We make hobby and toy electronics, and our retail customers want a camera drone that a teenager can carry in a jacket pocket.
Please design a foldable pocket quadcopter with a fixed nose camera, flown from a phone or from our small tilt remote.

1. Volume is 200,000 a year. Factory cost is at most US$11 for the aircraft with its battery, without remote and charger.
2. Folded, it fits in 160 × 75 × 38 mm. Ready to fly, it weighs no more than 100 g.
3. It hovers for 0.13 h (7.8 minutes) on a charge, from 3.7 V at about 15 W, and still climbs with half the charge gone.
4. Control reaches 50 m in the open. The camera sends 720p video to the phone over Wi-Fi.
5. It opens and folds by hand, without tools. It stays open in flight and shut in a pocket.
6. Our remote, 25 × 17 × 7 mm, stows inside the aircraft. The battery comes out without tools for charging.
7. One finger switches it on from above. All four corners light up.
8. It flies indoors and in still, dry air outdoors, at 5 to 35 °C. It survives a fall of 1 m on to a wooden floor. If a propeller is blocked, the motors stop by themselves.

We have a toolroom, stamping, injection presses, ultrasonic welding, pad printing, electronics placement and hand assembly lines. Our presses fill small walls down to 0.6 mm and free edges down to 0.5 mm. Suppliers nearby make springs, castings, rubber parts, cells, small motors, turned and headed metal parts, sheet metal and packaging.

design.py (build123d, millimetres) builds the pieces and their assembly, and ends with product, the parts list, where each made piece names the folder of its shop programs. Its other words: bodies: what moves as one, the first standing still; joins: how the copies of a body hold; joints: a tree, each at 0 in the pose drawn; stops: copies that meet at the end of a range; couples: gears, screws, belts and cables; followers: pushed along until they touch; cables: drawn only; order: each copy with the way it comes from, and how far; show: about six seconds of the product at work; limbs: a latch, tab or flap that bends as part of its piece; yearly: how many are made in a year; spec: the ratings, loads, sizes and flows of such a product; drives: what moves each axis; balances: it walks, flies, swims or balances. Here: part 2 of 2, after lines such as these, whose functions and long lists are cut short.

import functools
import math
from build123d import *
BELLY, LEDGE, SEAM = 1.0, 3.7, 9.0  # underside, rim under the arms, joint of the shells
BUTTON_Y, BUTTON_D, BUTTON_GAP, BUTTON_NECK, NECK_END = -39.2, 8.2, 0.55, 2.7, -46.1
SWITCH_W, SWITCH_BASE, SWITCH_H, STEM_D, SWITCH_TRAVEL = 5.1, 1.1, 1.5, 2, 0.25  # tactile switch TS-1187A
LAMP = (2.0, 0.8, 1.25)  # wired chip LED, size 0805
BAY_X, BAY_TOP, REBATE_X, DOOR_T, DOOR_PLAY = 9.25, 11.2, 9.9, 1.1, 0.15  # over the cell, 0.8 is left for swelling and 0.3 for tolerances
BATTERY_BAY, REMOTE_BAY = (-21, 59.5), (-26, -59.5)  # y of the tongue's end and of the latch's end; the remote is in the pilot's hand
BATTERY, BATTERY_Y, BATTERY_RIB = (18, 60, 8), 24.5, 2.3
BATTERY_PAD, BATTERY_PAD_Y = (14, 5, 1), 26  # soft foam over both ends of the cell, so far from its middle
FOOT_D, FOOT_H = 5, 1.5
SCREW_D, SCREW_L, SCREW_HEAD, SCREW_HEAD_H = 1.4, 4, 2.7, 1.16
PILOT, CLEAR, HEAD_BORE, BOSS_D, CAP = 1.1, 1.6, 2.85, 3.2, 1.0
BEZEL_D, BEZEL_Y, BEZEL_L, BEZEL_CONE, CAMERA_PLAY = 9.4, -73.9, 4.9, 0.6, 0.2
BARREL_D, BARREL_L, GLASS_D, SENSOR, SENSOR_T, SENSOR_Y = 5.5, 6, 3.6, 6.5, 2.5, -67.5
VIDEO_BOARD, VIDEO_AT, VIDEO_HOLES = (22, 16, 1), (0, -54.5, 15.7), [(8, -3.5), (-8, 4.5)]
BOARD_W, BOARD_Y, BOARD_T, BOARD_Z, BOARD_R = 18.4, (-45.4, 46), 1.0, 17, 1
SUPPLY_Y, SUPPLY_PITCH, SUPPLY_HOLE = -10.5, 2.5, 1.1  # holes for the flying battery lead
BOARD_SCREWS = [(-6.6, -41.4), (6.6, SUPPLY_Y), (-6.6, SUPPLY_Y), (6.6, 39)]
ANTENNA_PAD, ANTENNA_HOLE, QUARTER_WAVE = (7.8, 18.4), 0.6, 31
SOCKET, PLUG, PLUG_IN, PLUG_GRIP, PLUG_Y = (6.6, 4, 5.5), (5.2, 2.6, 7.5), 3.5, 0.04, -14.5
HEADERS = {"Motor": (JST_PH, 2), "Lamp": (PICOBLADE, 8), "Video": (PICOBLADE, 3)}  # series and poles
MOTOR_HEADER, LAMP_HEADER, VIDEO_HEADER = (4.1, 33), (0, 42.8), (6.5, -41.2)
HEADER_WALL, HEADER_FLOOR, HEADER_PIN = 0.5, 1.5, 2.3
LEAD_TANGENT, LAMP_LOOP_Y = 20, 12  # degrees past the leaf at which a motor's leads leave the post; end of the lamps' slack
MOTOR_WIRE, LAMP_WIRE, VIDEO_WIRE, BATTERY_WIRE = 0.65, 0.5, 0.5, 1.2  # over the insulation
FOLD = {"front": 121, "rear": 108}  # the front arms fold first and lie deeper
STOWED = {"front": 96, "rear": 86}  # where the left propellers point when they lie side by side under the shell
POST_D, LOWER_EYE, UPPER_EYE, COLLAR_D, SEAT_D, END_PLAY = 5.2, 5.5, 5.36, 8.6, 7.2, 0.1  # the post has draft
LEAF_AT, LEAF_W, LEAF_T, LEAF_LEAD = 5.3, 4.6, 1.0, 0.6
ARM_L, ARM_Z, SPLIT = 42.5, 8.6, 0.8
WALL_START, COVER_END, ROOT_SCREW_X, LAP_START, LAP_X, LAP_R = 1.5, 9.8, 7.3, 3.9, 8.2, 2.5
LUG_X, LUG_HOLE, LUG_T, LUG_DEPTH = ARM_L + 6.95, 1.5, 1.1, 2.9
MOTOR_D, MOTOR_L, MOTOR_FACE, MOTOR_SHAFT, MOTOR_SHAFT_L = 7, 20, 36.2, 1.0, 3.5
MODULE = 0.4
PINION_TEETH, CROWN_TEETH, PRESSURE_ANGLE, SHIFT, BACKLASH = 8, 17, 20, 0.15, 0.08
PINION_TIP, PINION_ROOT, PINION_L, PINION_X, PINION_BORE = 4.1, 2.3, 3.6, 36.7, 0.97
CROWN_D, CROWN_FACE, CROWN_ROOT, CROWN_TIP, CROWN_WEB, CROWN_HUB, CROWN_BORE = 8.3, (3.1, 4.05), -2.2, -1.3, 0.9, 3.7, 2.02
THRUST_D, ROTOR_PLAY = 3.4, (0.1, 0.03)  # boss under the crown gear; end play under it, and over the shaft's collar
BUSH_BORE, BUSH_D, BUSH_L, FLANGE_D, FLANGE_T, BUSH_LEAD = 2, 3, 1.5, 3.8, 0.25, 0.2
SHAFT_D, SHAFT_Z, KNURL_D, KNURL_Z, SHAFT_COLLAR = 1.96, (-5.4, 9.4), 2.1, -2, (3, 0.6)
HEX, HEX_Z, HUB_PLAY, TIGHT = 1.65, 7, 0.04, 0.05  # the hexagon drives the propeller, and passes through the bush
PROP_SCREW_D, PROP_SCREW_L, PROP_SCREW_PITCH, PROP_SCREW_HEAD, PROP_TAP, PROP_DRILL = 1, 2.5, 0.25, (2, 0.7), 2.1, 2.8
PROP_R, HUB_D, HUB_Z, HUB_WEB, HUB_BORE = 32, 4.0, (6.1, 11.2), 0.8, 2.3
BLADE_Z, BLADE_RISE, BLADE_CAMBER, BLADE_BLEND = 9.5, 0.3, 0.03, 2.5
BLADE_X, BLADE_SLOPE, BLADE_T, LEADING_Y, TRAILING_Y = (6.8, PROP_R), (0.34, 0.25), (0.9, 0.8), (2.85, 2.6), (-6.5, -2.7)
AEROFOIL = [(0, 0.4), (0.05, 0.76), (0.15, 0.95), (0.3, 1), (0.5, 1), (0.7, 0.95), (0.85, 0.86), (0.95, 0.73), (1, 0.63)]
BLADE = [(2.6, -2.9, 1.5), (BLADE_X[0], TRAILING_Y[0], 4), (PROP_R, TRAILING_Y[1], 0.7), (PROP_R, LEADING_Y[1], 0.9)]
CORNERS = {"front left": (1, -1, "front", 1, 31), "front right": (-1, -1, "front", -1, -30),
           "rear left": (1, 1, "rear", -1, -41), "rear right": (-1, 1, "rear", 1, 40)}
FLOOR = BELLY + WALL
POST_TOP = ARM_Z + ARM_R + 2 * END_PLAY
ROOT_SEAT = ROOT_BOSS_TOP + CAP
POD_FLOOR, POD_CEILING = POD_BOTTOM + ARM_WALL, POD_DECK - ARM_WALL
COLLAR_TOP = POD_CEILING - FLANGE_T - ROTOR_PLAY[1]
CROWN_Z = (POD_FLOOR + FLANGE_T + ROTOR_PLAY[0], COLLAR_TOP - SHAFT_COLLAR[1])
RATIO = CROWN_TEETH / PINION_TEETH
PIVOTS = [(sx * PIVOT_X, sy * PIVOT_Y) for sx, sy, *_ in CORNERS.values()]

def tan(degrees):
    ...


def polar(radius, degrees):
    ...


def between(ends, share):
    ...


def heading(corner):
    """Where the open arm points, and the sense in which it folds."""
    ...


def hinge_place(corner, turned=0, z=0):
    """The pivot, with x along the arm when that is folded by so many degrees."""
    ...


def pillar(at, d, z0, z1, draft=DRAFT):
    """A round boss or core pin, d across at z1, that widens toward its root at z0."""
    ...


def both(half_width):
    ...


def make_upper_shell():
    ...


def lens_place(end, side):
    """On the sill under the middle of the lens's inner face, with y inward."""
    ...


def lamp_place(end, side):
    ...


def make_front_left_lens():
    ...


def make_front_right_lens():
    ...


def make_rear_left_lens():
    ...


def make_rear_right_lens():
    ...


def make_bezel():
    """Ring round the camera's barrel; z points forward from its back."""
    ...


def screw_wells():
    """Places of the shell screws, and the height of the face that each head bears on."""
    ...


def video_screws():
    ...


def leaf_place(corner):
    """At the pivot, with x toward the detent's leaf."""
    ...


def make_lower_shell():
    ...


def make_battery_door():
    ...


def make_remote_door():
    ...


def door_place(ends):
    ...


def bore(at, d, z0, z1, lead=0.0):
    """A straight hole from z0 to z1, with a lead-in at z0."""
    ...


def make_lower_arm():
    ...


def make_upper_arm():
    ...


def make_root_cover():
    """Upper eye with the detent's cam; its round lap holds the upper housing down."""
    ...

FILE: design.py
# ================================================================ drive
def pinion_flank(radius):
    """Half the angle that a tooth spans at a radius."""
    pitch = MODULE * PINION_TEETH / 2
    base = pitch * math.cos(math.radians(PRESSURE_ANGLE))
    involute = lambda r: math.degrees(math.tan(math.acos(base / r)) - math.acos(base / r))
    thickness = MODULE * (math.pi / 2 + 2 * SHIFT * tan(PRESSURE_ANGLE)) - BACKLASH
    return math.degrees(thickness / 2 / pitch) + involute(pitch) - involute(max(radius, base))


@functools.cache
def make_pinion():
    base = MODULE * PINION_TEETH / 2 * math.cos(math.radians(PRESSURE_ANGLE))
    radii = [base + (PINION_TIP / 2 - base) * (k / 4) ** 1.5 for k in range(5)]
    with BuildPart() as pinion:
        with BuildSketch():
            with BuildLine():
                for k in range(PINION_TEETH):
                    middle = 360 * k / PINION_TEETH
                    for side in (1, -1):
                        flank = Spline(*[polar(r, middle + side * pinion_flank(r)) for r in radii])
                        Line(polar(PINION_ROOT / 2, middle + side * pinion_flank(base)), flank @ 0)
                    CenterArc((0, 0), PINION_TIP / 2, middle - pinion_flank(radii[-1]), 2 * pinion_flank(radii[-1]))
                    CenterArc((0, 0), PINION_ROOT / 2, middle + pinion_flank(base), 360 / PINION_TEETH - 2 * pinion_flank(base))
            make_face()
        extrude(amount=PINION_L)
        # The bore is blind: the pinion is pressed until it stops on the shaft's end.
        add(bore((0, 0), PINION_BORE, 0, MOTOR_FACE + MOTOR_SHAFT_L - PINION_X, 0.15), mode=Mode.SUBTRACT)
    return pinion.part


def crown_flank(radius, z):
    """Half the angle that a crown tooth spans at a radius and a height: what the pinion leaves as it rolls through, less the backlash."""
    depth = min(-z, PINION_TIP / 2)
    reach = math.sqrt((PINION_TIP / 2) ** 2 - depth ** 2)
    gap = max(math.degrees(math.asin(y / radius)) - (math.degrees(math.atan2(y, depth)) - pinion_flank(math.hypot(y, depth))) / RATIO
              for y in (reach * k / 50 for k in range(-50, 51)))
    return 180 / CROWN_TEETH - gap - math.degrees(BACKLASH / radius)


def crown_tooth():
    """Lofted through level sections; under the pinion's tips the flanks run on into the web."""
    radii, lowest = [between(CROWN_FACE, k / 6) for k in range(7)], 0.1 - PINION_TIP / 2
    levels = [between((lowest, CROWN_TIP), k / 4) for k in range(5)]
    sections = []
    for z, more in [(CROWN_ROOT - 0.05, 2)] + [(z, 0) for z in levels]:
        left, right = ([polar(r, side * (crown_flank(r, max(z, lowest)) + more)) + Vector(0, 0, z) for r in radii] for side in (1, -1))
        sections.append(Wire([Edge.make_spline(right, parameters=radii), Edge.make_line(right[-1], left[-1]),
                              Edge.make_spline(left[::-1], parameters=radii), Edge.make_line(left[0], right[0])]))
    return Solid.make_loft(sections, ruled=True)


@functools.cache
def make_crown_gear():
    """Teeth up and greased, under the pinion. It is pressed from below against the shaft's collar, and its boss rests on the lower bush."""
    (low, high), back = CROWN_Z, CROWN_ROOT - CROWN_WEB
    with BuildPart() as gear:
        with BuildSketch(Plane.XZ):
            Polygon((0, low), (THRUST_D / 2, low), (CROWN_HUB / 2, back), (CROWN_D / 2, back), (CROWN_D / 2, CROWN_ROOT),
                    (CROWN_HUB / 2 + 0.05, CROWN_ROOT), (CROWN_HUB / 2, high), (0, high), align=None)
        revolve(axis=Axis.Z)
        with PolarLocations(0, CROWN_TEETH):
            add(crown_tooth())
        add(bore((0, 0), CROWN_BORE, high, low, 0.2), mode=Mode.SUBTRACT)
    return gear.part


def shaft_profile():
    """Radius and height: point, lower journal, knurl, collar, upper journal, and the hexagon over its corners."""
    (low, top), r, knurl, collar, corner = SHAFT_Z, SHAFT_D / 2, KNURL_D / 2, SHAFT_COLLAR[0] / 2, HEX / math.sqrt(3) - 0.01
    return [(0, low), (r - 0.2, low), (r, low + 0.3), (r, KNURL_Z - 0.2), (knurl, KNURL_Z), (knurl, CROWN_Z[1]), (collar, CROWN_Z[1]), (collar, COLLAR_TOP),
            (r, COLLAR_TOP), (r, HEX_Z - 0.1), (corner, HEX_Z), (corner, top - 0.3), (HEX / 2 - 0.02, top), (0, top)]


@functools.cache
def make_rotor_shaft():
    """Its collar takes the lift to the upper bush. The knurl passes through no bush; it is drawn plain at its crests"""
    top = SHAFT_Z[1]
    with BuildPart() as shaft:
        with BuildSketch(Plane.XZ):
            Polygon(*shaft_profile(), align=None)
        revolve(axis=Axis.Z)
        with BuildSketch(Plane.XY.offset(HEX_Z)):
            Circle(SHAFT_D)
            RegularPolygon(HEX / 2, 6, major_radius=False, mode=Mode.SUBTRACT)
        extrude(amount=top - HEX_Z, mode=Mode.SUBTRACT)
        add([bore((0, 0), PROP_SCREW_D, top, top - PROP_TAP), bore((0, 0), PROP_SCREW_D - PROP_SCREW_PITCH, top, top - PROP_DRILL)], mode=Mode.SUBTRACT)
    return shaft.part


def along_blade(ends, x):
    return between(ends, (abs(x) - BLADE_X[0]) / (BLADE_X[1] - BLADE_X[0]))


def camber_point(hand, x, y, above=0.0):
    """A point on the twisted and cambered middle surface of both blades, or so far above it."""
    slope = hand * along_blade(BLADE_SLOPE, x) * math.tanh(x / BLADE_BLEND)
    middle = BLADE_Z + BLADE_RISE * abs(x) / PROP_R + slope * y - BLADE_CAMBER * y * y
    return Vector(x, y, middle + above * math.hypot(1, slope - 2 * BLADE_CAMBER * y))


def blade_section(hand, x):
    """The aerofoil at x, a little longer than the chord. Across the hub, one blade's blends into the other's."""
    share = (1 + hand * math.tanh(x / BLADE_BLEND)) / 2
    leading, trailing = along_blade(LEADING_Y, x) + 0.08, along_blade(TRAILING_Y, x) - 0.08
    edges = between((-trailing, leading), share), between((-leading, trailing), share)
    spots = [(between(edges, u), along_blade(BLADE_T, x) * between((mirrored, own), share)) for (u, own), (_, mirrored) in zip(AEROFOIL, AEROFOIL[::-1])]
    upper, lower = ([camber_point(hand, x, y, side * t / 2) for y, t in spots] for side in (1, -1))
    steps = list(range(len(spots)))
    return Wire([Edge.make_spline(upper, parameters=steps), Edge.make_line(upper[-1], lower[-1]),
                 Edge.make_spline(lower[::-1], parameters=steps), Edge.make_line(lower[0], upper[0])])


@functools.cache
def propeller(hand):
    """It slips over the shaft's hexagon, and the screw holds it down."""
    corners = [(x, hand * y, r) for x, y, r in BLADE]
    corners += [(-x, -y, r) for x, y, r in corners]
    with BuildPart() as prop:
        with BuildSketch() as plan:
            Polygon(*[(x, y) for x, y, _ in corners][::hand], align=None)
            for x, y, r in corners:
                fillet(plan.vertices().sort_by_distance((x, y, 0))[0], r)
        extrude(amount=20)
        add(Solid.make_loft([blade_section(hand, (PROP_R + 1) * k / 20) for k in range(-20, 21)]), mode=Mode.INTERSECT)
        add([pillar((0, 0), HUB_D - 0.1, BLADE_Z, z) for z in HUB_Z])
        with BuildSketch(Plane.XY.offset(HUB_Z[0])):
            RegularPolygon((HEX + HUB_PLAY) / 2, 6, major_radius=False)
        extrude(amount=SHAFT_Z[1] - HUB_Z[0], mode=Mode.SUBTRACT)
        add([bore((0, 0), SHAFT_D + HUB_PLAY, HUB_Z[0], HEX_Z + 0.1, 0.2), bore((0, 0), PROP_SCREW_D + 0.1, 0, 12),
             bore((0, 0), HUB_BORE, HUB_Z[1], SHAFT_Z[1] + HUB_WEB)], mode=Mode.SUBTRACT)
    return prop.part


def make_propeller_a():
    """Turns clockwise, seen from above."""
    return propeller(-1)


def make_propeller_b():
    """Turns anticlockwise, seen from above."""
    return propeller(1)


# ================================================================ flight board
SUPPLY_PADS = [(side * SUPPLY_PITCH / 2, SUPPLY_Y) for side in (1, -1)]
# Kind of each socket and its place on the board's upper face, with x along its pins.
MOTOR_SOCKETS = {corner: Location((sx * MOTOR_HEADER[0], sy * MOTOR_HEADER[1]), 90 + 90 * sy) for corner, (sx, sy, *_) in CORNERS.items()}
LAMP_SOCKET, VIDEO_SOCKET = Location(LAMP_HEADER), Location(VIDEO_HEADER, 90)
SOCKETS = [*(("Motor", place) for place in MOTOR_SOCKETS.values()), ("Lamp", LAMP_SOCKET), ("Video", VIDEO_SOCKET)]


def pins(kind):
    (pitch, *_), poles = HEADERS[kind]
    return [Location((pitch * (k - (poles - 1) / 2), 0)) for k in range(poles)]


def make_flight_board():
    socket_holes = [(HEADERS[kind][0][1], [place * pin for pin in pins(kind)]) for kind, place in SOCKETS]
    with BuildPart() as board:
        with BuildSketch():
            with Locations((0, sum(BOARD_Y) / 2)):
                RectangleRounded(BOARD_W, BOARD_Y[1] - BOARD_Y[0], BOARD_R)
            for d, places in ((CLEAR, BOARD_SCREWS), (SUPPLY_HOLE, SUPPLY_PADS), (ANTENNA_HOLE, [ANTENNA_PAD]), *socket_holes):
                with Locations(*places):
                    Circle(d / 2, mode=Mode.SUBTRACT)
        extrude(amount=BOARD_T)
    return board.part


# ================================================================ bought parts
UP, DOWN = (Align.CENTER, Align.CENTER, Align.MIN), (Align.CENTER, Align.CENTER, Align.MAX)


def cross_head(d, length, head, height, point):
    with BuildPart() as screw:
        with BuildSketch(Plane.XZ):
            Polygon((0, -length), (max(d / 2 - point / 2, 0.15), -length), (d / 2, point - length), (d / 2, 0), (head / 2, 0),
                    (head / 2, 0.58 * height), (0.35 * head, height), (0, height), align=None)
        revolve(axis=Axis.Z)
        with BuildSketch(Plane.XY.offset(height)):
            Rectangle(0.55 * head, 0.14 * head)
            Rectangle(0.14 * head, 0.55 * head)
        extrude(amount=-0.55 * height, mode=Mode.SUBTRACT)
    return screw.part


def make_tapping_screw():
    return cross_head(SCREW_D, SCREW_L, SCREW_HEAD, SCREW_HEAD_H, 0.8 * SCREW_D)


def make_propeller_screw():
    return cross_head(PROP_SCREW_D, PROP_SCREW_L, *PROP_SCREW_HEAD, 0.2)


def make_motor_can():
    """The shaft leaves along z from the front face; magnet, coil and brushes are left out"""
    with BuildPart() as can:
        Cylinder(MOTOR_D / 2, MOTOR_L, align=DOWN)
        chamfer(can.edges().filter_by(GeomType.CIRCLE), 0.2)
        Cylinder(MOTOR_SHAFT / 2 + 0.02, MOTOR_L - 2, align=DOWN, mode=Mode.SUBTRACT)
        with Locations((0, 0, -1.5)):
            Cylinder(MOTOR_D / 2 - 0.4, MOTOR_L - 4, align=DOWN, mode=Mode.SUBTRACT)
    return can.part


def make_motor_rotor():
    with BuildPart() as rotor:
        with Locations((0, 0, MOTOR_SHAFT_L)):
            Cylinder(MOTOR_SHAFT / 2, MOTOR_SHAFT_L + MOTOR_L - 2.1, align=DOWN)
        with Locations((0, 0, -1.6)):
            Cylinder(MOTOR_D / 2 - 0.55, MOTOR_L - 4.2, align=DOWN)
    return rotor.part


def make_bush():
    """The flange lies on z = 0."""
    with BuildPart() as bush:
        Cylinder(BUSH_D / 2, BUSH_L, align=DOWN)
        chamfer(bush.edges().sort_by(Axis.Z)[0], 0.15)
        Cylinder(FLANGE_D / 2, FLANGE_T, align=UP)
        add(bore((0, 0), BUSH_BORE, FLANGE_T, -BUSH_L, BUSH_LEAD), mode=Mode.SUBTRACT)
    return bush.part


def make_camera_head():
    """z points forward from the front of the square base."""
    with BuildPart() as head:
        Box(SENSOR, SENSOR, SENSOR_T, align=DOWN)
        Cylinder(BARREL_D / 2, BARREL_L, align=UP)
        chamfer(head.edges().sort_by(Axis.Z)[-1], 0.3)
        with Locations((0, 0, BARREL_L - 0.4)):
            Cone(GLASS_D / 2 - 0.7, GLASS_D / 2, 0.4, align=UP, mode=Mode.SUBTRACT)
    return head.part


def make_video_board():
    with BuildPart() as board:
        with BuildSketch():
            RectangleRounded(*VIDEO_BOARD[:2], 1)
            with Locations(*VIDEO_HOLES):
                Circle(CLEAR / 2, mode=Mode.SUBTRACT)
        extrude(amount=VIDEO_BOARD[2])
        # Ribbon socket, video processor, radio, flash memory and the plug of the supply lead
        for at, size in (((0, -5.5), (9, 3, 1.2)), ((0, 1.5), (7, 7, 0.9)), ((-7.2, -2), (5, 5, 0.9)), ((-7.5, -6.2), (3, 2, 0.8)), ((7.5, 5.5), (5, 4, 2.6))):
            with Locations((*at, VIDEO_BOARD[2])):
                Box(*size, align=UP)
    return board.part


def make_battery():
    with BuildPart() as cell:
        Box(*BATTERY, align=UP)
        fillet(cell.edges().filter_by(Axis.Y), 1.5)
    return cell.part


def make_battery_pad():
    """Its glued face is z = 0."""
    with BuildPart() as pad:
        Box(*BATTERY_PAD, align=DOWN)
    return pad.part


def keyed(length, depth, less=0.0):
    """Two cut corners key a plug."""
    with BuildSketch() as section:
        Rectangle(length - less, depth - less)
        chamfer(section.vertices().group_by(Axis.Y)[-1], 0.3 * depth)
    return section.sketch


def make_battery_plug():
    """Its grip begins at z = 0, the socket's mouth."""
    with BuildPart() as plug:
        extrude(keyed(*PLUG[:2]), amount=PLUG_IN)
        Box(*SOCKET[:2], PLUG[2] - PLUG_IN, align=DOWN)
    return plug.part


def make_battery_socket():
    """On a flying lead; its mouth is at z = 0."""
    with BuildPart() as socket:
        Box(*SOCKET, align=UP)
        extrude(keyed(*PLUG[:2], PLUG_GRIP), amount=PLUG_IN, mode=Mode.SUBTRACT)
    return socket.part


def header(kind, is_plug):
    """A wire-to-board socket, or the plug in it; z = 0 is the board's upper face. The contacts are left out"""
    (pitch, hole, beyond, depth, height, mated, off), poles = HEADERS[kind]
    length = pitch * (poles - 1) + 2 * beyond
    nose = keyed(length - 2 * HEADER_WALL, depth - 2 * HEADER_WALL, 0 if is_plug else PLUG_GRIP).moved(Location((0, off, HEADER_FLOOR)))
    with BuildPart() as half:
        with Locations((0, off, height if is_plug else 0)):
            Box(length, depth, mated - height if is_plug else height, align=UP)
        extrude(nose, amount=height - HEADER_FLOOR, mode=Mode.ADD if is_plug else Mode.SUBTRACT)
        if not is_plug:
            with Locations(*pins(kind)):
                Cylinder(hole / 2 - 0.05, HEADER_PIN, align=DOWN)
    return half.part


def make_motor_socket():
    return header("Motor", False)


def make_motor_plug():
    return header("Motor", True)


def make_lamp_socket():
    return header("Lamp", False)


def make_lamp_plug():
    return header("Lamp", True)


def make_video_socket():
    return header("Video", False)


def make_video_plug():
    return header("Video", True)


def make_switch_body():
    with BuildPart() as body:
        Box(SWITCH_W, SWITCH_W, SWITCH_BASE, align=UP)
        chamfer(body.edges().filter_by(Axis.Z), 1)
        with Locations((0, 0, SWITCH_BASE)):
            Hole(STEM_D / 2 + 0.03, depth=0.5 + SWITCH_TRAVEL)
    return body.part


def make_switch_stem():
    with BuildPart() as stem:
        with Locations((0, 0, SWITCH_H)):
            Cylinder(STEM_D / 2, SWITCH_H - SWITCH_BASE + 0.5, align=DOWN)
    return stem.part


def make_lamp():
    with BuildPart() as lamp:
        Box(*LAMP, align=UP)
    return lamp.part


def make_foot():
    with BuildPart() as foot:
        Cone(FOOT_D / 2 - 0.5, FOOT_D / 2, FOOT_H, align=DOWN)
    return foot.part


# ================================================================ places
def arm_place(corner):
    return hinge_place(corner, z=ARM_Z)


def rotor_place(corner):
    return arm_place(corner) * Location((ARM_L, 0, 0))


def motor_place(corner, x=MOTOR_FACE):
    return arm_place(corner) * Location((x, 0, 0), (0, 90, 0))


def prop_place(corner):
    return Location(rotor_place(corner).position, (0, 0, CORNERS[corner][4]))


def from_below(at, z):
    return Location((*at, z), (180, 0, 0))


ON_BOARD = Location((0, 0, BOARD_Z + BOARD_T))
# The mated battery plug lies across the bay, on the door; z runs from the plug to the socket.
BATTERY_JOINT = Plane(((PLUG[2] - PLUG_IN - SOCKET[2]) / 2, PLUG_Y, FLOOR + SOCKET[1] / 2), x_dir=(0, 1, 0), z_dir=(1, 0, 0)).location


if __name__ == "__main__":
    lower_arm, upper_arm, root_cover = make_lower_arm(), make_upper_arm(), make_root_cover()
    can, rotor, pinion, crown, shaft, bush = make_motor_can(), make_motor_rotor(), make_pinion(), make_crown_gear(), make_rotor_shaft(), make_bush()
    screw, prop_screw, lamp, foot, pad = make_tapping_screw(), make_propeller_screw(), make_lamp(), make_foot(), make_battery_pad()
    motor_socket, motor_plug = make_motor_socket(), make_motor_plug()
    assembly = Compound(children=[
        Location() * make_lower_shell(),  # Lower shell-1
        Location() * make_upper_shell(),  # Upper shell-1
        lens_place("front", 1) * make_front_left_lens(),  # Front left lens-1
        lens_place("front", -1) * make_front_right_lens(),  # Front right lens-1
        lens_place("rear", 1) * make_rear_left_lens(),  # Rear left lens-1
        lens_place("rear", -1) * make_rear_right_lens(),  # Rear right lens-1
        *[lamp_place(end, side) * lamp for side, _, end, *_ in CORNERS.values()],  # Lamp
        Location((0, BEZEL_Y + BEZEL_L, SEAM), (90, 0, 0)) * make_bezel(),  # Bezel-1
        Location((0, SENSOR_Y, SEAM), (90, 0, 0)) * make_camera_head(),  # Camera head-1
        Location(VIDEO_AT) * make_video_board(),  # Video board-1
        Location((0, 0, BOARD_Z)) * make_flight_board(),  # Flight board-1
        Location((0, BUTTON_Y, BOARD_Z + BOARD_T)) * make_switch_body(),  # Switch body-1
        Location((0, BUTTON_Y, BOARD_Z + BOARD_T)) * make_switch_stem(),  # Switch stem-1
        *[ON_BOARD * place * motor_socket for place in MOTOR_SOCKETS.values()],  # Motor socket
        *[ON_BOARD * place * motor_plug for place in MOTOR_SOCKETS.values()],  # Motor plug
        ON_BOARD * LAMP_SOCKET * make_lamp_socket(),  # Lamp socket-1
        ON_BOARD * LAMP_SOCKET * make_lamp_plug(),  # Lamp plug-1
        ON_BOARD * VIDEO_SOCKET * make_video_socket(),  # Video socket-1
        ON_BOARD * VIDEO_SOCKET * make_video_plug(),  # Video plug-1
        BATTERY_JOINT * make_battery_socket(),  # Battery socket-1
        BATTERY_JOINT * make_battery_plug(),  # Battery plug-1
        Location((0, BATTERY_Y, BELLY + DOOR_T)) * make_battery(),  # Battery-1
        *[Location((0, BATTERY_Y + side * BATTERY_PAD_Y, BAY_TOP)) * pad for side in (1, -1)],  # Battery pad
        door_place(BATTERY_BAY) * make_battery_door(),  # Battery door-1
        door_place(REMOTE_BAY) * make_remote_door(),  # Remote door-1
        *[Location((*at, FOOT_H)) * foot for at in PIVOTS],  # Foot
        *[from_below(at, z) * screw for at, z in screw_wells()],  # Shell screw
        *[Location((*at, BOARD_Z + BOARD_T)) * screw for at in BOARD_SCREWS],  # Board screw
        *[Location((*at, VIDEO_AT[2] + VIDEO_BOARD[2])) * screw for at in video_screws()],  # Board screw
        *[arm_place(c) * lower_arm for c in CORNERS],  # Lower arm
        *[arm_place(c) * upper_arm for c in CORNERS],  # Upper arm
        *[arm_place(c) * root_cover for c in CORNERS],  # Root cover
        *[arm_place(c) * Location((ROOT_SCREW_X, 0, ROOT_SEAT)) * screw for c in CORNERS],  # Arm screw
        *[arm_place(c) * Location((LUG_X, 0, SPLIT + LUG_T)) * screw for c in CORNERS],  # Arm screw
        *[rotor_place(c) * Location((0, 0, POD_FLOOR)) * bush for c in CORNERS],  # Bush
        *[rotor_place(c) * from_below((0, 0), POD_CEILING) * bush for c in CORNERS],  # Bush
        *[motor_place(c) * can for c in CORNERS],  # Motor can
        *[motor_place(c) * rotor for c in CORNERS],  # Motor rotor
        *[motor_place(c, PINION_X) * pinion for c in CORNERS],  # Pinion
        *[rotor_place(c) * crown for c in CORNERS],  # Crown gear
        *[prop_place(c) * shaft for c in CORNERS],  # Rotor shaft
        *[prop_place(c) * make_propeller_a() for c in CORNERS if CORNERS[c][3] < 0],  # Propeller A
        *[prop_place(c) * make_propeller_b() for c in CORNERS if CORNERS[c][3] > 0],  # Propeller B
        *[rotor_place(c) * Location((0, 0, SHAFT_Z[1] + HUB_WEB)) * prop_screw for c in CORNERS],  # Propeller screw
    ])


# ================================================================ how it moves and goes together
NUMBER = {corner: k + 1 for k, corner in enumerate(CORNERS)}
PROPELLER = {corner: f"Propeller {'B' if hand > 0 else 'A'}-{1 + (end == 'rear')}" for corner, (_, _, end, hand, _) in CORNERS.items()}
LENS = {corner: f"{corner.capitalize()} lens-1" for corner in CORNERS}
LAMP_POLES = {"front left": (4, 5), "rear left": (6, 7), "front right": (3, 2), "rear right": (1, 0)}  # anode and cathode in the lamps' plug
HEADER_COPIES = [*(("Motor", k) for k in NUMBER.values()), ("Lamp", 1), ("Video", 1)]
ABOVE, BELOW = [0, 0, 1], [0, 0, -1]
# At each propeller, in N m. It hovers at 14600 rpm on 0.0013 and 1.2 A; 3.7 V give 17800 rpm on 0.0019 and 32 g, a half-spent cell still 26 g.
FULL_RPM, LASTING_TORQUE, PEAK_TORQUE = 17800, 0.0015, 0.0021


def point(place, x=0, y=0, z=0):
    return [round(v, 3) for v in (place * Location((x, y, z))).position]


def way(place, x=0, y=0, z=0):
    return [round(v, 4) for v in (place * Location((x, y, z))).position - place.position]


def stow(corner):
    """How far the propeller is turned before its arm folds."""
    side, _, end, hand, drawn = CORNERS[corner]
    return round(hand * (90 + side * (STOWED[end] - 90) - drawn - heading(corner)[1] * FOLD[end]) % 180)


def folds_after(corner):
    front = corner.replace("rear", "front")
    first = {f"rotor {front}": stow(front), f"fold {front}": FOLD["front"]} if corner != front else {}
    return {**first, f"rotor {corner}": stow(corner)}


def bodies(corner):
    k = NUMBER[corner]
    return {f"arm {corner}": [f"{name}-{k}" for name in ("Lower arm", "Upper arm", "Root cover", "Motor can", "Arm screw", "Bush")] + [f"Arm screw-{k + 4}", f"Bush-{k + 4}"],
            f"rotor {corner}": [f"Rotor shaft-{k}", f"Crown gear-{k}", PROPELLER[corner], f"Propeller screw-{k}"],
            f"motor {corner}": [f"Motor rotor-{k}", f"Pinion-{k}"]}


def joins(corner):
    k = NUMBER[corner]
    # The can is pressed into the lower ribs and also clamped by the upper ones, which the arm's screws draw down
    return [[f"Bush-{k}", f"Lower arm-{k}", "press"], [f"Bush-{k + 4}", f"Upper arm-{k}", "press"], [f"Pinion-{k}", f"Motor rotor-{k}", "press"],
            [f"Motor can-{k}", f"Lower arm-{k}", "press"], [f"Crown gear-{k}", f"Rotor shaft-{k}", "press"],
            [LENS[corner], "Upper shell-1", "glue"], [f"Lamp-{k}", LENS[corner], "glue"], [f"Foot-{k}", "Lower shell-1", "glue"]]


def joints(corner):
    k, (_, _, end, hand, _), arm = NUMBER[corner], CORNERS[corner], arm_place(corner)
    return [{"name": f"fold {corner}", "type": "hinge", "on": "frame", "moves": f"arm {corner}", "at": point(arm), "axis": [0, 0, heading(corner)[1]],
             "range": [0, FOLD[end]], "after": folds_after(corner), "holds_by": [f"detent {corner}", f"Root cover-{k}"]},
            {"name": f"rotor {corner}", "type": "hinge", "on": f"arm {corner}", "moves": f"rotor {corner}", "at": point(arm, ARM_L), "axis": [0, 0, hand]},
            {"name": f"motor {corner}", "type": "hinge", "on": f"arm {corner}", "moves": f"motor {corner}", "at": point(arm, MOTOR_FACE), "axis": way(arm, -hand)}]


def header_joins(kind, k):
    return [[f"{kind} socket-{k}", "Flight board-1", "solder"], [f"{kind} plug-{k}", f"{kind} socket-{k}", "press"]]


def detent(corner):
    """The leaf bends outward."""
    leaf, face, root = leaf_place(corner), LEAF_AT, FLOOR + 2
    spots = [point(leaf, x, y) for x in (face - 0.11, face + LEAF_T + 0.11) for y in both(LEAF_W / 2 + 0.11)]
    return {"name": f"detent {corner}", "of": "Lower shell-1", "at": point(leaf, face + LEAF_T / 2, 0, root), "axis": way(leaf, y=1), "range": [0, 5],
            "box": [[min(p[0] for p in spots), min(p[1] for p in spots), root], [max(p[0] for p in spots), max(p[1] for p in spots), POST_TOP]]}


def put(*copies, side=ABOVE, travel=25):
    return {"put": list(copies), "from": side, "travel": travel}


def arm_steps(corner):
    k = NUMBER[corner]
    return [{"group": f"motor {k}", "steps": [{"put": [f"Motor can-{k}", f"Motor rotor-{k}"]}, put(f"Pinion-{k}", side=way(arm_place(corner), 1), travel=6)]},
            {"group": f"spindle {k}", "steps": [{"put": [f"Rotor shaft-{k}"]}, put(f"Crown gear-{k}", side=BELOW, travel=15)]},
            {"group": f"arm top {k}", "steps": [{"put": [f"Upper arm-{k}"]}, put(f"Bush-{k + 4}", side=BELOW, travel=8)]},
            {"group": f"arm {k}", "steps": [{"put": [f"Lower arm-{k}"]}, put(f"Bush-{k}"), put(f"@spindle {k}"), put(f"@motor {k}"), put(f"@arm top {k}"),
                                            put(f"Root cover-{k}"), put(f"Arm screw-{k}", f"Arm screw-{k + 4}")]}]


def door_step(copy, ends):
    """The tongue goes in first, then the door swings up until its latch clicks."""
    toward = math.copysign(1, ends[1] - ends[0])
    return {"put": [copy], "turn": {"at": [0, ends[0], BELLY], "axis": [-toward, 0, 0], "angle": 18},
            "path": [[0, 1.1 * toward, -0.35], [0, 0, -15]]}


def swing(end, shut):
    return {"move": {f"fold {corner}": FOLD[end] * shut for corner in CORNERS if CORNERS[corner][2] == end}, "seconds": 0.7}


def copies(name, first, last):
    return [f"{name}-{k}" for k in range(first, last + 1)]


def lead(d, colour, *through):
    """A wire through (body, point, direction) triples."""
    return {"d": d, "finish": f"{colour} plastic", "through": [[body, [round(v, 2) for v in at], [round(v, 3) for v in along]] for body, at, along in through]}


def plug_pole(kind, place, pole):
    """Where a lead enters a plug on the board."""
    *_, mated, off = HEADERS[kind][0]
    return point(ON_BOARD * place * pins(kind)[pole], 0, off, mated)

def motor_leads(corner):
    """From the motor's back round the outer side of the post, and off it on a tangent. The fold winds 6.3 mm more on to the post,
    always the same way round; an arch under the roof gives that length, and leads to the plug."""
    sx, sy, end, hand, _ = CORNERS[corner]
    arm, body, outer = arm_place(corner), f"arm {corner}", -heading(corner)[1]
    tangent, wound = hinge_place(corner, FOLD[end] / 2 - 180 + LEAD_TANGENT, ARM_Z), POST_D / 2 + 0.1 + MOTOR_WIRE / 2
    back, off_post, leads = way(arm, -1), way(tangent, y=outer), []
    # Red (plus) and blue mark a motor that turns clockwise, seen on its shaft; the crown gear under the pinion then turns anticlockwise.
    for pole, colour in enumerate(("red", "blue") if hand > 0 else ("white", "black")):
        plug = plug_pole("Motor", MOTOR_SOCKETS[corner], pole)
        apart = math.copysign(MOTOR_WIRE / 2 + 0.05, abs(plug[0]) - MOTOR_HEADER[0])
        leads.append(lead(MOTOR_WIRE, colour, (body, point(arm, MOTOR_FACE - MOTOR_L, outer * 1.5, apart), back),
                          (body, point(arm, ROOT_SCREW_X, outer * 2.7, apart), back), (body, point(arm, 0, outer * wound, apart), back),
                          ("frame", point(tangent, wound, 0, apart), off_post), ("frame", point(tangent, wound, outer * 5, apart), off_post),
                          ("frame", (sx * (14.6 + apart), sy * 47.5, 13), (0, sy * 0.5, 0.85)), ("frame", (sx * (13.6 + apart), sy * 52, 18.5), (-sx * 0.5, sy * 0.4, 0.75)),
                          ("frame", (sx * (7.5 + apart), sy * 48, 23), (0, -sy, 0.3)), ("frame", (sx * (7.3 + apart), sy * 42, 25), (-sx * 0.1, -sy, 0.45)),
                          ("frame", (plug[0], plug[1] + sy * 2.4, plug[2] + 2), (0, -sy, 0)), ("frame", plug, BELOW)))
    return leads


def lamp_leads(corner):
    """All four lamps share one plug. Each lead has a loop over the board, so that the upper shell can be held aside for plugging."""
    sx, sy, end, *_ = CORNERS[corner]
    lamp, high, low, leads = lamp_place(end, sx), BOARD_Z + 10.5, BOARD_Z + 7, []
    for k, (colour, along) in enumerate((("red", 0.6), ("black", -0.6))):
        plug = plug_pole("Lamp", LAMP_SOCKET, LAMP_POLES[corner][k])
        lane, level = sx * (0.3 + 0.55 * k), 0.6 * (sy > 0)
        start = ("frame", point(lamp, sx * sy * along, LAMP[1] / 2, LAMP[2] / 2), way(lamp, y=1))
        if sy < 0:
            run = [("frame", (sx * (12 + 0.7 * k), -55.5, 21.8), (-sx, 0.4, 0.2)), ("frame", (sx * (2.4 + 0.55 * k), -44, 23.5), (0, 1, 0)),
                   ("frame", (sx * (2.4 + 0.55 * k), -40.5, 23.5), (0, 1, 0)), ("frame", (lane, -35, low), (0, 1, 0)), ("frame", (lane, -20, high), (0, 1, 0)),
                   ("frame", (lane, 0, low - 3), (0, 1, 0)), ("frame", (lane, LAMP_LOOP_Y + 10, low), (0, 1, 0))]
        else:
            run = [("frame", (sx * (12 + 0.7 * k), 55.5, 21.8), (-sx, 0, 0.1)), ("frame", (lane, 48, high - 2.7), (0, -1, 0.3)), ("frame", (lane, 38, high), (0, -1, 0.15)),
                   ("frame", (lane, LAMP_LOOP_Y + 10, high + 2), (0, -1, 0)), ("frame", (lane, LAMP_LOOP_Y + 10, low + level), (0, 1, 0))]
        leads.append(lead(LAMP_WIRE, colour, start, *run, ("frame", (lane, 36, low + level), (0, 1, 0)),
                          ("frame", (plug[0], plug[1] - 2, plug[2] + 1.7), (0, 1, 0)), ("frame", plug, BELOW)))
    return leads


def battery_leads():
    """The board's lead is 40 long, and the cell's 20: the mated pair lifts out of the bay with the cell, and is parted outside."""
    leads, z = [], FLOOR + SOCKET[1] / 2
    for side, (x, y), colour in zip((1, -1), SUPPLY_PADS, ("red", "black")):
        pole, apart = PLUG_Y - side * SUPPLY_PITCH / 2, side * (BATTERY_WIRE / 2 + 0.05)
        socket, plug = (point(BATTERY_JOINT, pole - PLUG_Y, 0, end) for end in (SOCKET[2], PLUG_IN - PLUG[2]))
        leads += [lead(BATTERY_WIRE, colour, ("frame", socket, (1, 0, 0)), ("frame", (8.2, pole, z + 3.6), ABOVE), ("frame", (3.5, pole - 0.5, 13.9), (-1, -0.2, 0)),
                       ("frame", (-3.4 - apart, -21 - apart, 13.4), (-1, 0.2, 0)), ("frame", (-7 - apart, -17.5, 13.4), (0, 1, 0)),
                       ("frame", (x - 2.4, y - 2.8, 13.8), (0.7, 0.7, 0)), ("frame", (x, y, BOARD_Z), ABOVE)),
                  lead(BATTERY_WIRE, colour, ("frame", plug, (-1, 0, 0)), ("frame", (-8.2, pole + 1, z + 2.8), (0, 0.4, 0.9)),
                       ("frame", (-3.5, -12.2 - apart, 9.5), (1, 0.2, 0)), ("frame", (2 + x, BATTERY_Y - BATTERY[1] / 2, 8), (0, 1, 0)))]
    return leads


def cables():
    top, video_top = BOARD_Z + BOARD_T, VIDEO_AT[2] + VIDEO_BOARD[2]
    plugs = [plug_pole("Video", VIDEO_SOCKET, pole) for pole in range(3)]
    video = [lead(VIDEO_WIRE, colour, ("frame", (5.6, VIDEO_AT[1] + 6.5 - k, video_top + 2.6), ABOVE), ("frame", (5.6, -45.5, 24.9 + 0.55 * k), (0, 1, 0.3)), ("frame", plug, BELOW))
             for k, (plug, colour) in enumerate(zip(plugs, ("red", "black", "yellow")))]
    ribbon = lead(0.2, "orange", ("frame", (0, SENSOR_Y + SENSOR_T / 2, SEAM + SENSOR / 2), ABOVE), ("frame", (0, VIDEO_AT[1] - 7, video_top + 0.6), (0, 1, 0)))
    x, y = ANTENNA_PAD
    radio = lead(VIDEO_WIRE, "grey", ("frame", (x, y, top), ABOVE), ("frame", (x, y - 5, top + 7), (0, -1, 0)), ("frame", (x, y + 4 - QUARTER_WAVE, top + 7), (0, -1, 0)))
    wifi = lead(VIDEO_WIRE, "grey", ("frame", (-7.2, VIDEO_AT[1] - 2, video_top + 0.9), ABOVE), ("frame", (-8.4, -52, 20), (0, 1, 0.1)), ("frame", (-8.4, -29, 22), (0, 1, 0)))
    return [*(wire for corner in CORNERS for wire in motor_leads(corner) + lamp_leads(corner)), *battery_leads(), *video, ribbon, radio, wifi]


def moulded(folder, material="ABS", finish="black plastic"):
    return {"folder": folder, "material": material, "finish": finish}


# Two motors are timed for each direction, and told apart by their leads; all four share one name
MOTOR = "coreless brushed DC motor 7 x 20, shaft 1 x 3.5, 3.7 V, 55000 rpm unloaded, 0.0011 N m at 2 A"


def connector(name, grams):
    return {"bought": name, "material": "PA6", "finish": "white plastic", "grams": grams}


SWITCH = "tactile switch TS-1187A, 12 V 50 mA, 1.6 N"
TAPPING = {"bought": f"TAPPING {SCREW_D}x{SCREW_L}"}
product = {
    "name": "Foldable pocket camera quadcopter (toy drone)",
    "yearly": 200000,
    "pieces": {
        "Upper shell": moulded("upper_shell", finish="#202124 plastic"), "Lower shell": moulded("lower_shell", finish="#202124 plastic"),
        "Battery door": moulded("battery_door", finish="#202124 plastic"), "Remote door": moulded("remote_door", finish="#202124 plastic"),
        # The lenses are translucent, and take their colour from the lamps
        **{name[:-2]: moulded(name[:-2].lower().replace(" ", "_"), "PC", "#6a48f0 plastic") for name in LENS.values()},
        "Bezel": moulded("bezel"), "Lower arm": moulded("lower_arm"), "Upper arm": moulded("upper_arm"), "Root cover": moulded("root_cover"),
        "Propeller A": moulded("propeller_a", "PP", "#2c2d32 plastic"), "Propeller B": moulded("propeller_b", "PP", "#2c2d32 plastic"),
        "Pinion": moulded("pinion", "PA6", "white plastic"), "Crown gear": moulded("crown_gear", "acetal (POM)", "white plastic"),
        "Rotor shaft": {"folder": "rotor_shaft", "material": "stainless steel 430", "finish": "stainless steel",
                        "threads": [{"male": False, "d": PROP_SCREW_D, "pitch": PROP_SCREW_PITCH, "from": [0, 0, SHAFT_Z[1]], "to": [0, 0, SHAFT_Z[1] - PROP_TAP]}]},
        "Flight board": {"folder": "flight_board", "material": "FR4", "finish": "green plastic"},
        "Motor can": {"bought": MOTOR, "material": "steel", "finish": "nickel", "grams": 2.7},
        "Motor rotor": {"bought": MOTOR, "material": "steel", "finish": "steel", "grams": 0.7},
        "Bush": {"bought": "oil-filled sintered bronze flanged bush 2 x 3 x 1.5", "material": "bronze", "finish": "bronze", "grams": 0.06},
        "Camera head": {"bought": "720p camera head with lens and ribbon, 120 degrees", "material": "plastic", "finish": "#15151a plastic", "grams": 0.6},
        "Video board": {"bought": "Wi-Fi video module for a 720p camera, 3.7 V 0.3 A", "material": "FR4", "finish": "blue plastic", "grams": 2},
        "Battery": {"bought": "lithium polymer battery 3.7 V 0.55 Ah 20C, 8 x 18 x 60 overall, with protection board and thermistor", "finish": "aluminium", "grams": 14},
        "Battery plug": connector("keyed battery plug, 2 poles, pitch 2.5, 9 A", 0.25),
        "Battery socket": connector("keyed battery socket on a 40 mm flying lead, 2 poles, pitch 2.5, 9 A", 0.3),
        "Motor socket": connector("socket JST PH B2B-PH-K, 2 poles, 2 A", 0.12), "Motor plug": connector("plug JST PH PHR-2, 2 poles, 2 A", 0.08),
        "Lamp socket": connector("socket Molex PicoBlade 53047-0810, 8 poles, 1 A", 0.15), "Lamp plug": connector("plug Molex PicoBlade 51021-0800, 8 poles, 1 A", 0.1),
        "Video socket": connector("socket Molex PicoBlade 53047-0310, 3 poles, 1 A", 0.07), "Video plug": connector("plug Molex PicoBlade 51021-0300, 3 poles, 1 A", 0.04),
        "Switch body": {"bought": SWITCH, "material": "plastic", "finish": "stainless steel", "grams": 0.06},
        "Switch stem": {"bought": SWITCH, "material": "brass", "finish": "brass", "grams": 0.02},
        "Lamp": {"bought": "wired blue LED 0805, 2.8 V 20 mA", "material": "plastic", "finish": "white plastic", "grams": 0.004},
        "Foot": {"bought": f"FOOT {FOOT_D}x{FOOT_H}"},
        "Battery pad": {"bought": "self-adhesive strip of soft open-cell polyurethane foam, 14 x 5 x 1", "material": "plastic", "finish": "black plastic", "grams": 0.01},
        "Shell screw": TAPPING, "Board screw": TAPPING, "Arm screw": TAPPING,
        "Propeller screw": {"bought": f"cross-head pan screw M{PROP_SCREW_D}x{PROP_SCREW_L}, with locking patch", "material": "steel", "finish": "nickel", "grams": 0.04,
                            "threads": [{"male": True, "d": PROP_SCREW_D, "pitch": PROP_SCREW_PITCH, "from": [0, 0, 0], "to": [0, 0, -PROP_SCREW_L]}]},
    },
    "bodies": {"frame": ["Lower shell-1"], "switch": ["Switch stem-1"], **{name: members for corner in CORNERS for name, members in bodies(corner).items()}},
    "joins": [*(join for corner in CORNERS for join in joins(corner)),
              *(join for copy in HEADER_COPIES for join in header_joins(*copy)), ["Bezel-1", "Camera head-1", "press"],
              ["Battery plug-1", "Battery socket-1", "press"],  # held by its sprung contacts, and pulled by hand for each charge
              *([strip, "Lower shell-1", "glue"] for strip in copies("Battery pad", 1, 2)),
              ["Switch body-1", "Flight board-1", "solder"], ["Battery door-1", "Lower shell-1", "snap"], ["Remote door-1", "Lower shell-1", "snap"]],
    "joints": [*(joint for corner in CORNERS for joint in joints(corner)),
               {"name": "switch", "type": "slide", "on": "frame", "moves": "switch", "at": [0, BUTTON_Y, BOARD_Z + BOARD_T + SWITCH_BASE], "axis": BELOW, "range": [0, SWITCH_TRAVEL]}],
    "stops": [{"joint": f"fold {corner}", "at": at, "between": [f"Lower arm-{k}", "Lower shell-1"]}
              for corner, k in NUMBER.items() for at in (0, FOLD[CORNERS[corner][2]])],
    "couples": [{"follows": f"motor {corner}", "drive": f"rotor {corner}", "ratio": RATIO, "between": [f"Pinion-{k}", f"Crown gear-{k}"]} for corner, k in NUMBER.items()],
    "drives": [{"joint": f"rotor {corner}", "by": [f"Motor can-{k}", f"Motor rotor-{k}"], "rated": LASTING_TORQUE, "peak": PEAK_TORQUE, "speed": 6 * FULL_RPM}
               for corner, k in NUMBER.items()],
    "limbs": [detent(corner) for corner in CORNERS],
    "followers": [{"joint": f"detent {corner}", "between": [f"detent {corner}", f"Root cover-{k}"], "toward": -1} for corner, k in NUMBER.items()],
    "balances": True,
    # Rails. VBAT: the cell, 3.7 V, 4.5 A in hover and 8.3 A at most, by its plug, the flying socket and its lead (22 AWG) to J1.
    #   3V0: regulator U4 from VBAT, 30 mA, for controller U1, gyro U2, radio U3 and barometer U5; the switch SW1 (under 0.1 mA) starts it and U1 holds it on.
    #   VIDEO: VBAT through the load switch Q6, 0.3 A, off unless U1 drives Q7; with ground and a serial line by plug J2. The camera hangs on its ribbon.
    # Motors (0.64 ohm, 28 AWG pairs, plugs J5 to J8): low-side MOSFETs Q1 to Q4 (5 A, 20 A in pulses), with flyback diodes and suppression capacitors.
    #   U1 reads each motor's current on a shunt of its own, R24 to R27, and holds it to 2 A (40 mV, 55 counts) by the pulse width. A blocked rotor would
    #   draw 6 A: if one stays at the limit for 0.1 s at under half duty, U1 stops all four, as it does if they start with folded arms.
    # Lamps (5 mA each): Q5 and a resistor each, by plug J4.
    # The two grey wires are quarter-wave antennas, open at their far ends.
    # There are no brakes, encoders or stop button: the app's emergency stop turns Q1 to Q4 off, and so does the loss of 3V0.
    "cables": cables(),
    "order": [
        *(step for corner in CORNERS for step in arm_steps(corner)),
        {"group": "camera", "steps": [{"put": ["Camera head-1"]}, put("Bezel-1", side=[0, -1, 0], travel=8)]},
        # The switch is placed and reflowed with the board's other parts
        {"group": "board", "steps": [{"put": ["Flight board-1"]}, put("Switch body-1", "Switch stem-1", travel=5),
                                     put(*(f"{kind} socket-{k}" for kind, k in HEADER_COPIES), travel=5)]},
        {"group": "battery joint", "steps": [{"put": ["Battery socket-1"]}, put("Battery plug-1", side=[-1, 0, 0], travel=6)]},
        {"group": "roof", "steps": [{"put": ["Upper shell-1"]}, put(*LENS.values()), put(*copies("Lamp", 1, 4), side=BELOW)]},
        # Nothing is soldered in the shell: the battery lead and the antenna come on the board, and all other leads are plugged in from above.
        {"put": ["Lower shell-1"]}, *(put(f"@arm {k}") for k in NUMBER.values()),
        put("@camera"), put("Video board-1"), put("@board"), put(*copies("Board screw", 1, 6)),
        put(*(f"{kind} plug-{k}" for kind, k in HEADER_COPIES), travel=12),
        put("@roof", travel=35), put(*copies("Shell screw", 1, 8), side=BELOW), put(*copies("Foot", 1, 4), side=BELOW, travel=5),
        put(*copies("Battery pad", 1, 2), side=BELOW, travel=15),
        put(*PROPELLER.values(), travel=10), put(*copies("Propeller screw", 1, 4), travel=8),
        # The socket hangs out of the bay on the board's lead; it is mated there and tucked in ahead of the cell.
        put("@battery joint", side=BELOW, travel=20), put("Battery-1", side=BELOW, travel=15),
        door_step("Battery door-1", BATTERY_BAY), door_step("Remote door-1", REMOTE_BAY)],
    "show": [{"move": {f"rotor {c}": stow(c) for c in CORNERS}, "seconds": 0.5},
             swing("front", 1), swing("rear", 1), {"light": False, "seconds": 0.6}, swing("rear", 0), swing("front", 0),
             {"move": {"switch": SWITCH_TRAVEL}, "seconds": 0.2}, {"move": {"switch": 0}, "light": True, "seconds": 0.2},
             {"move": {f"rotor {c}": 1800 for c in CORNERS}, "seconds": 2.2, "steady": True}],
    "spec": {"grams": 77, "volts": 3.7, "watts": 15, "run_hours": 0.13},
}
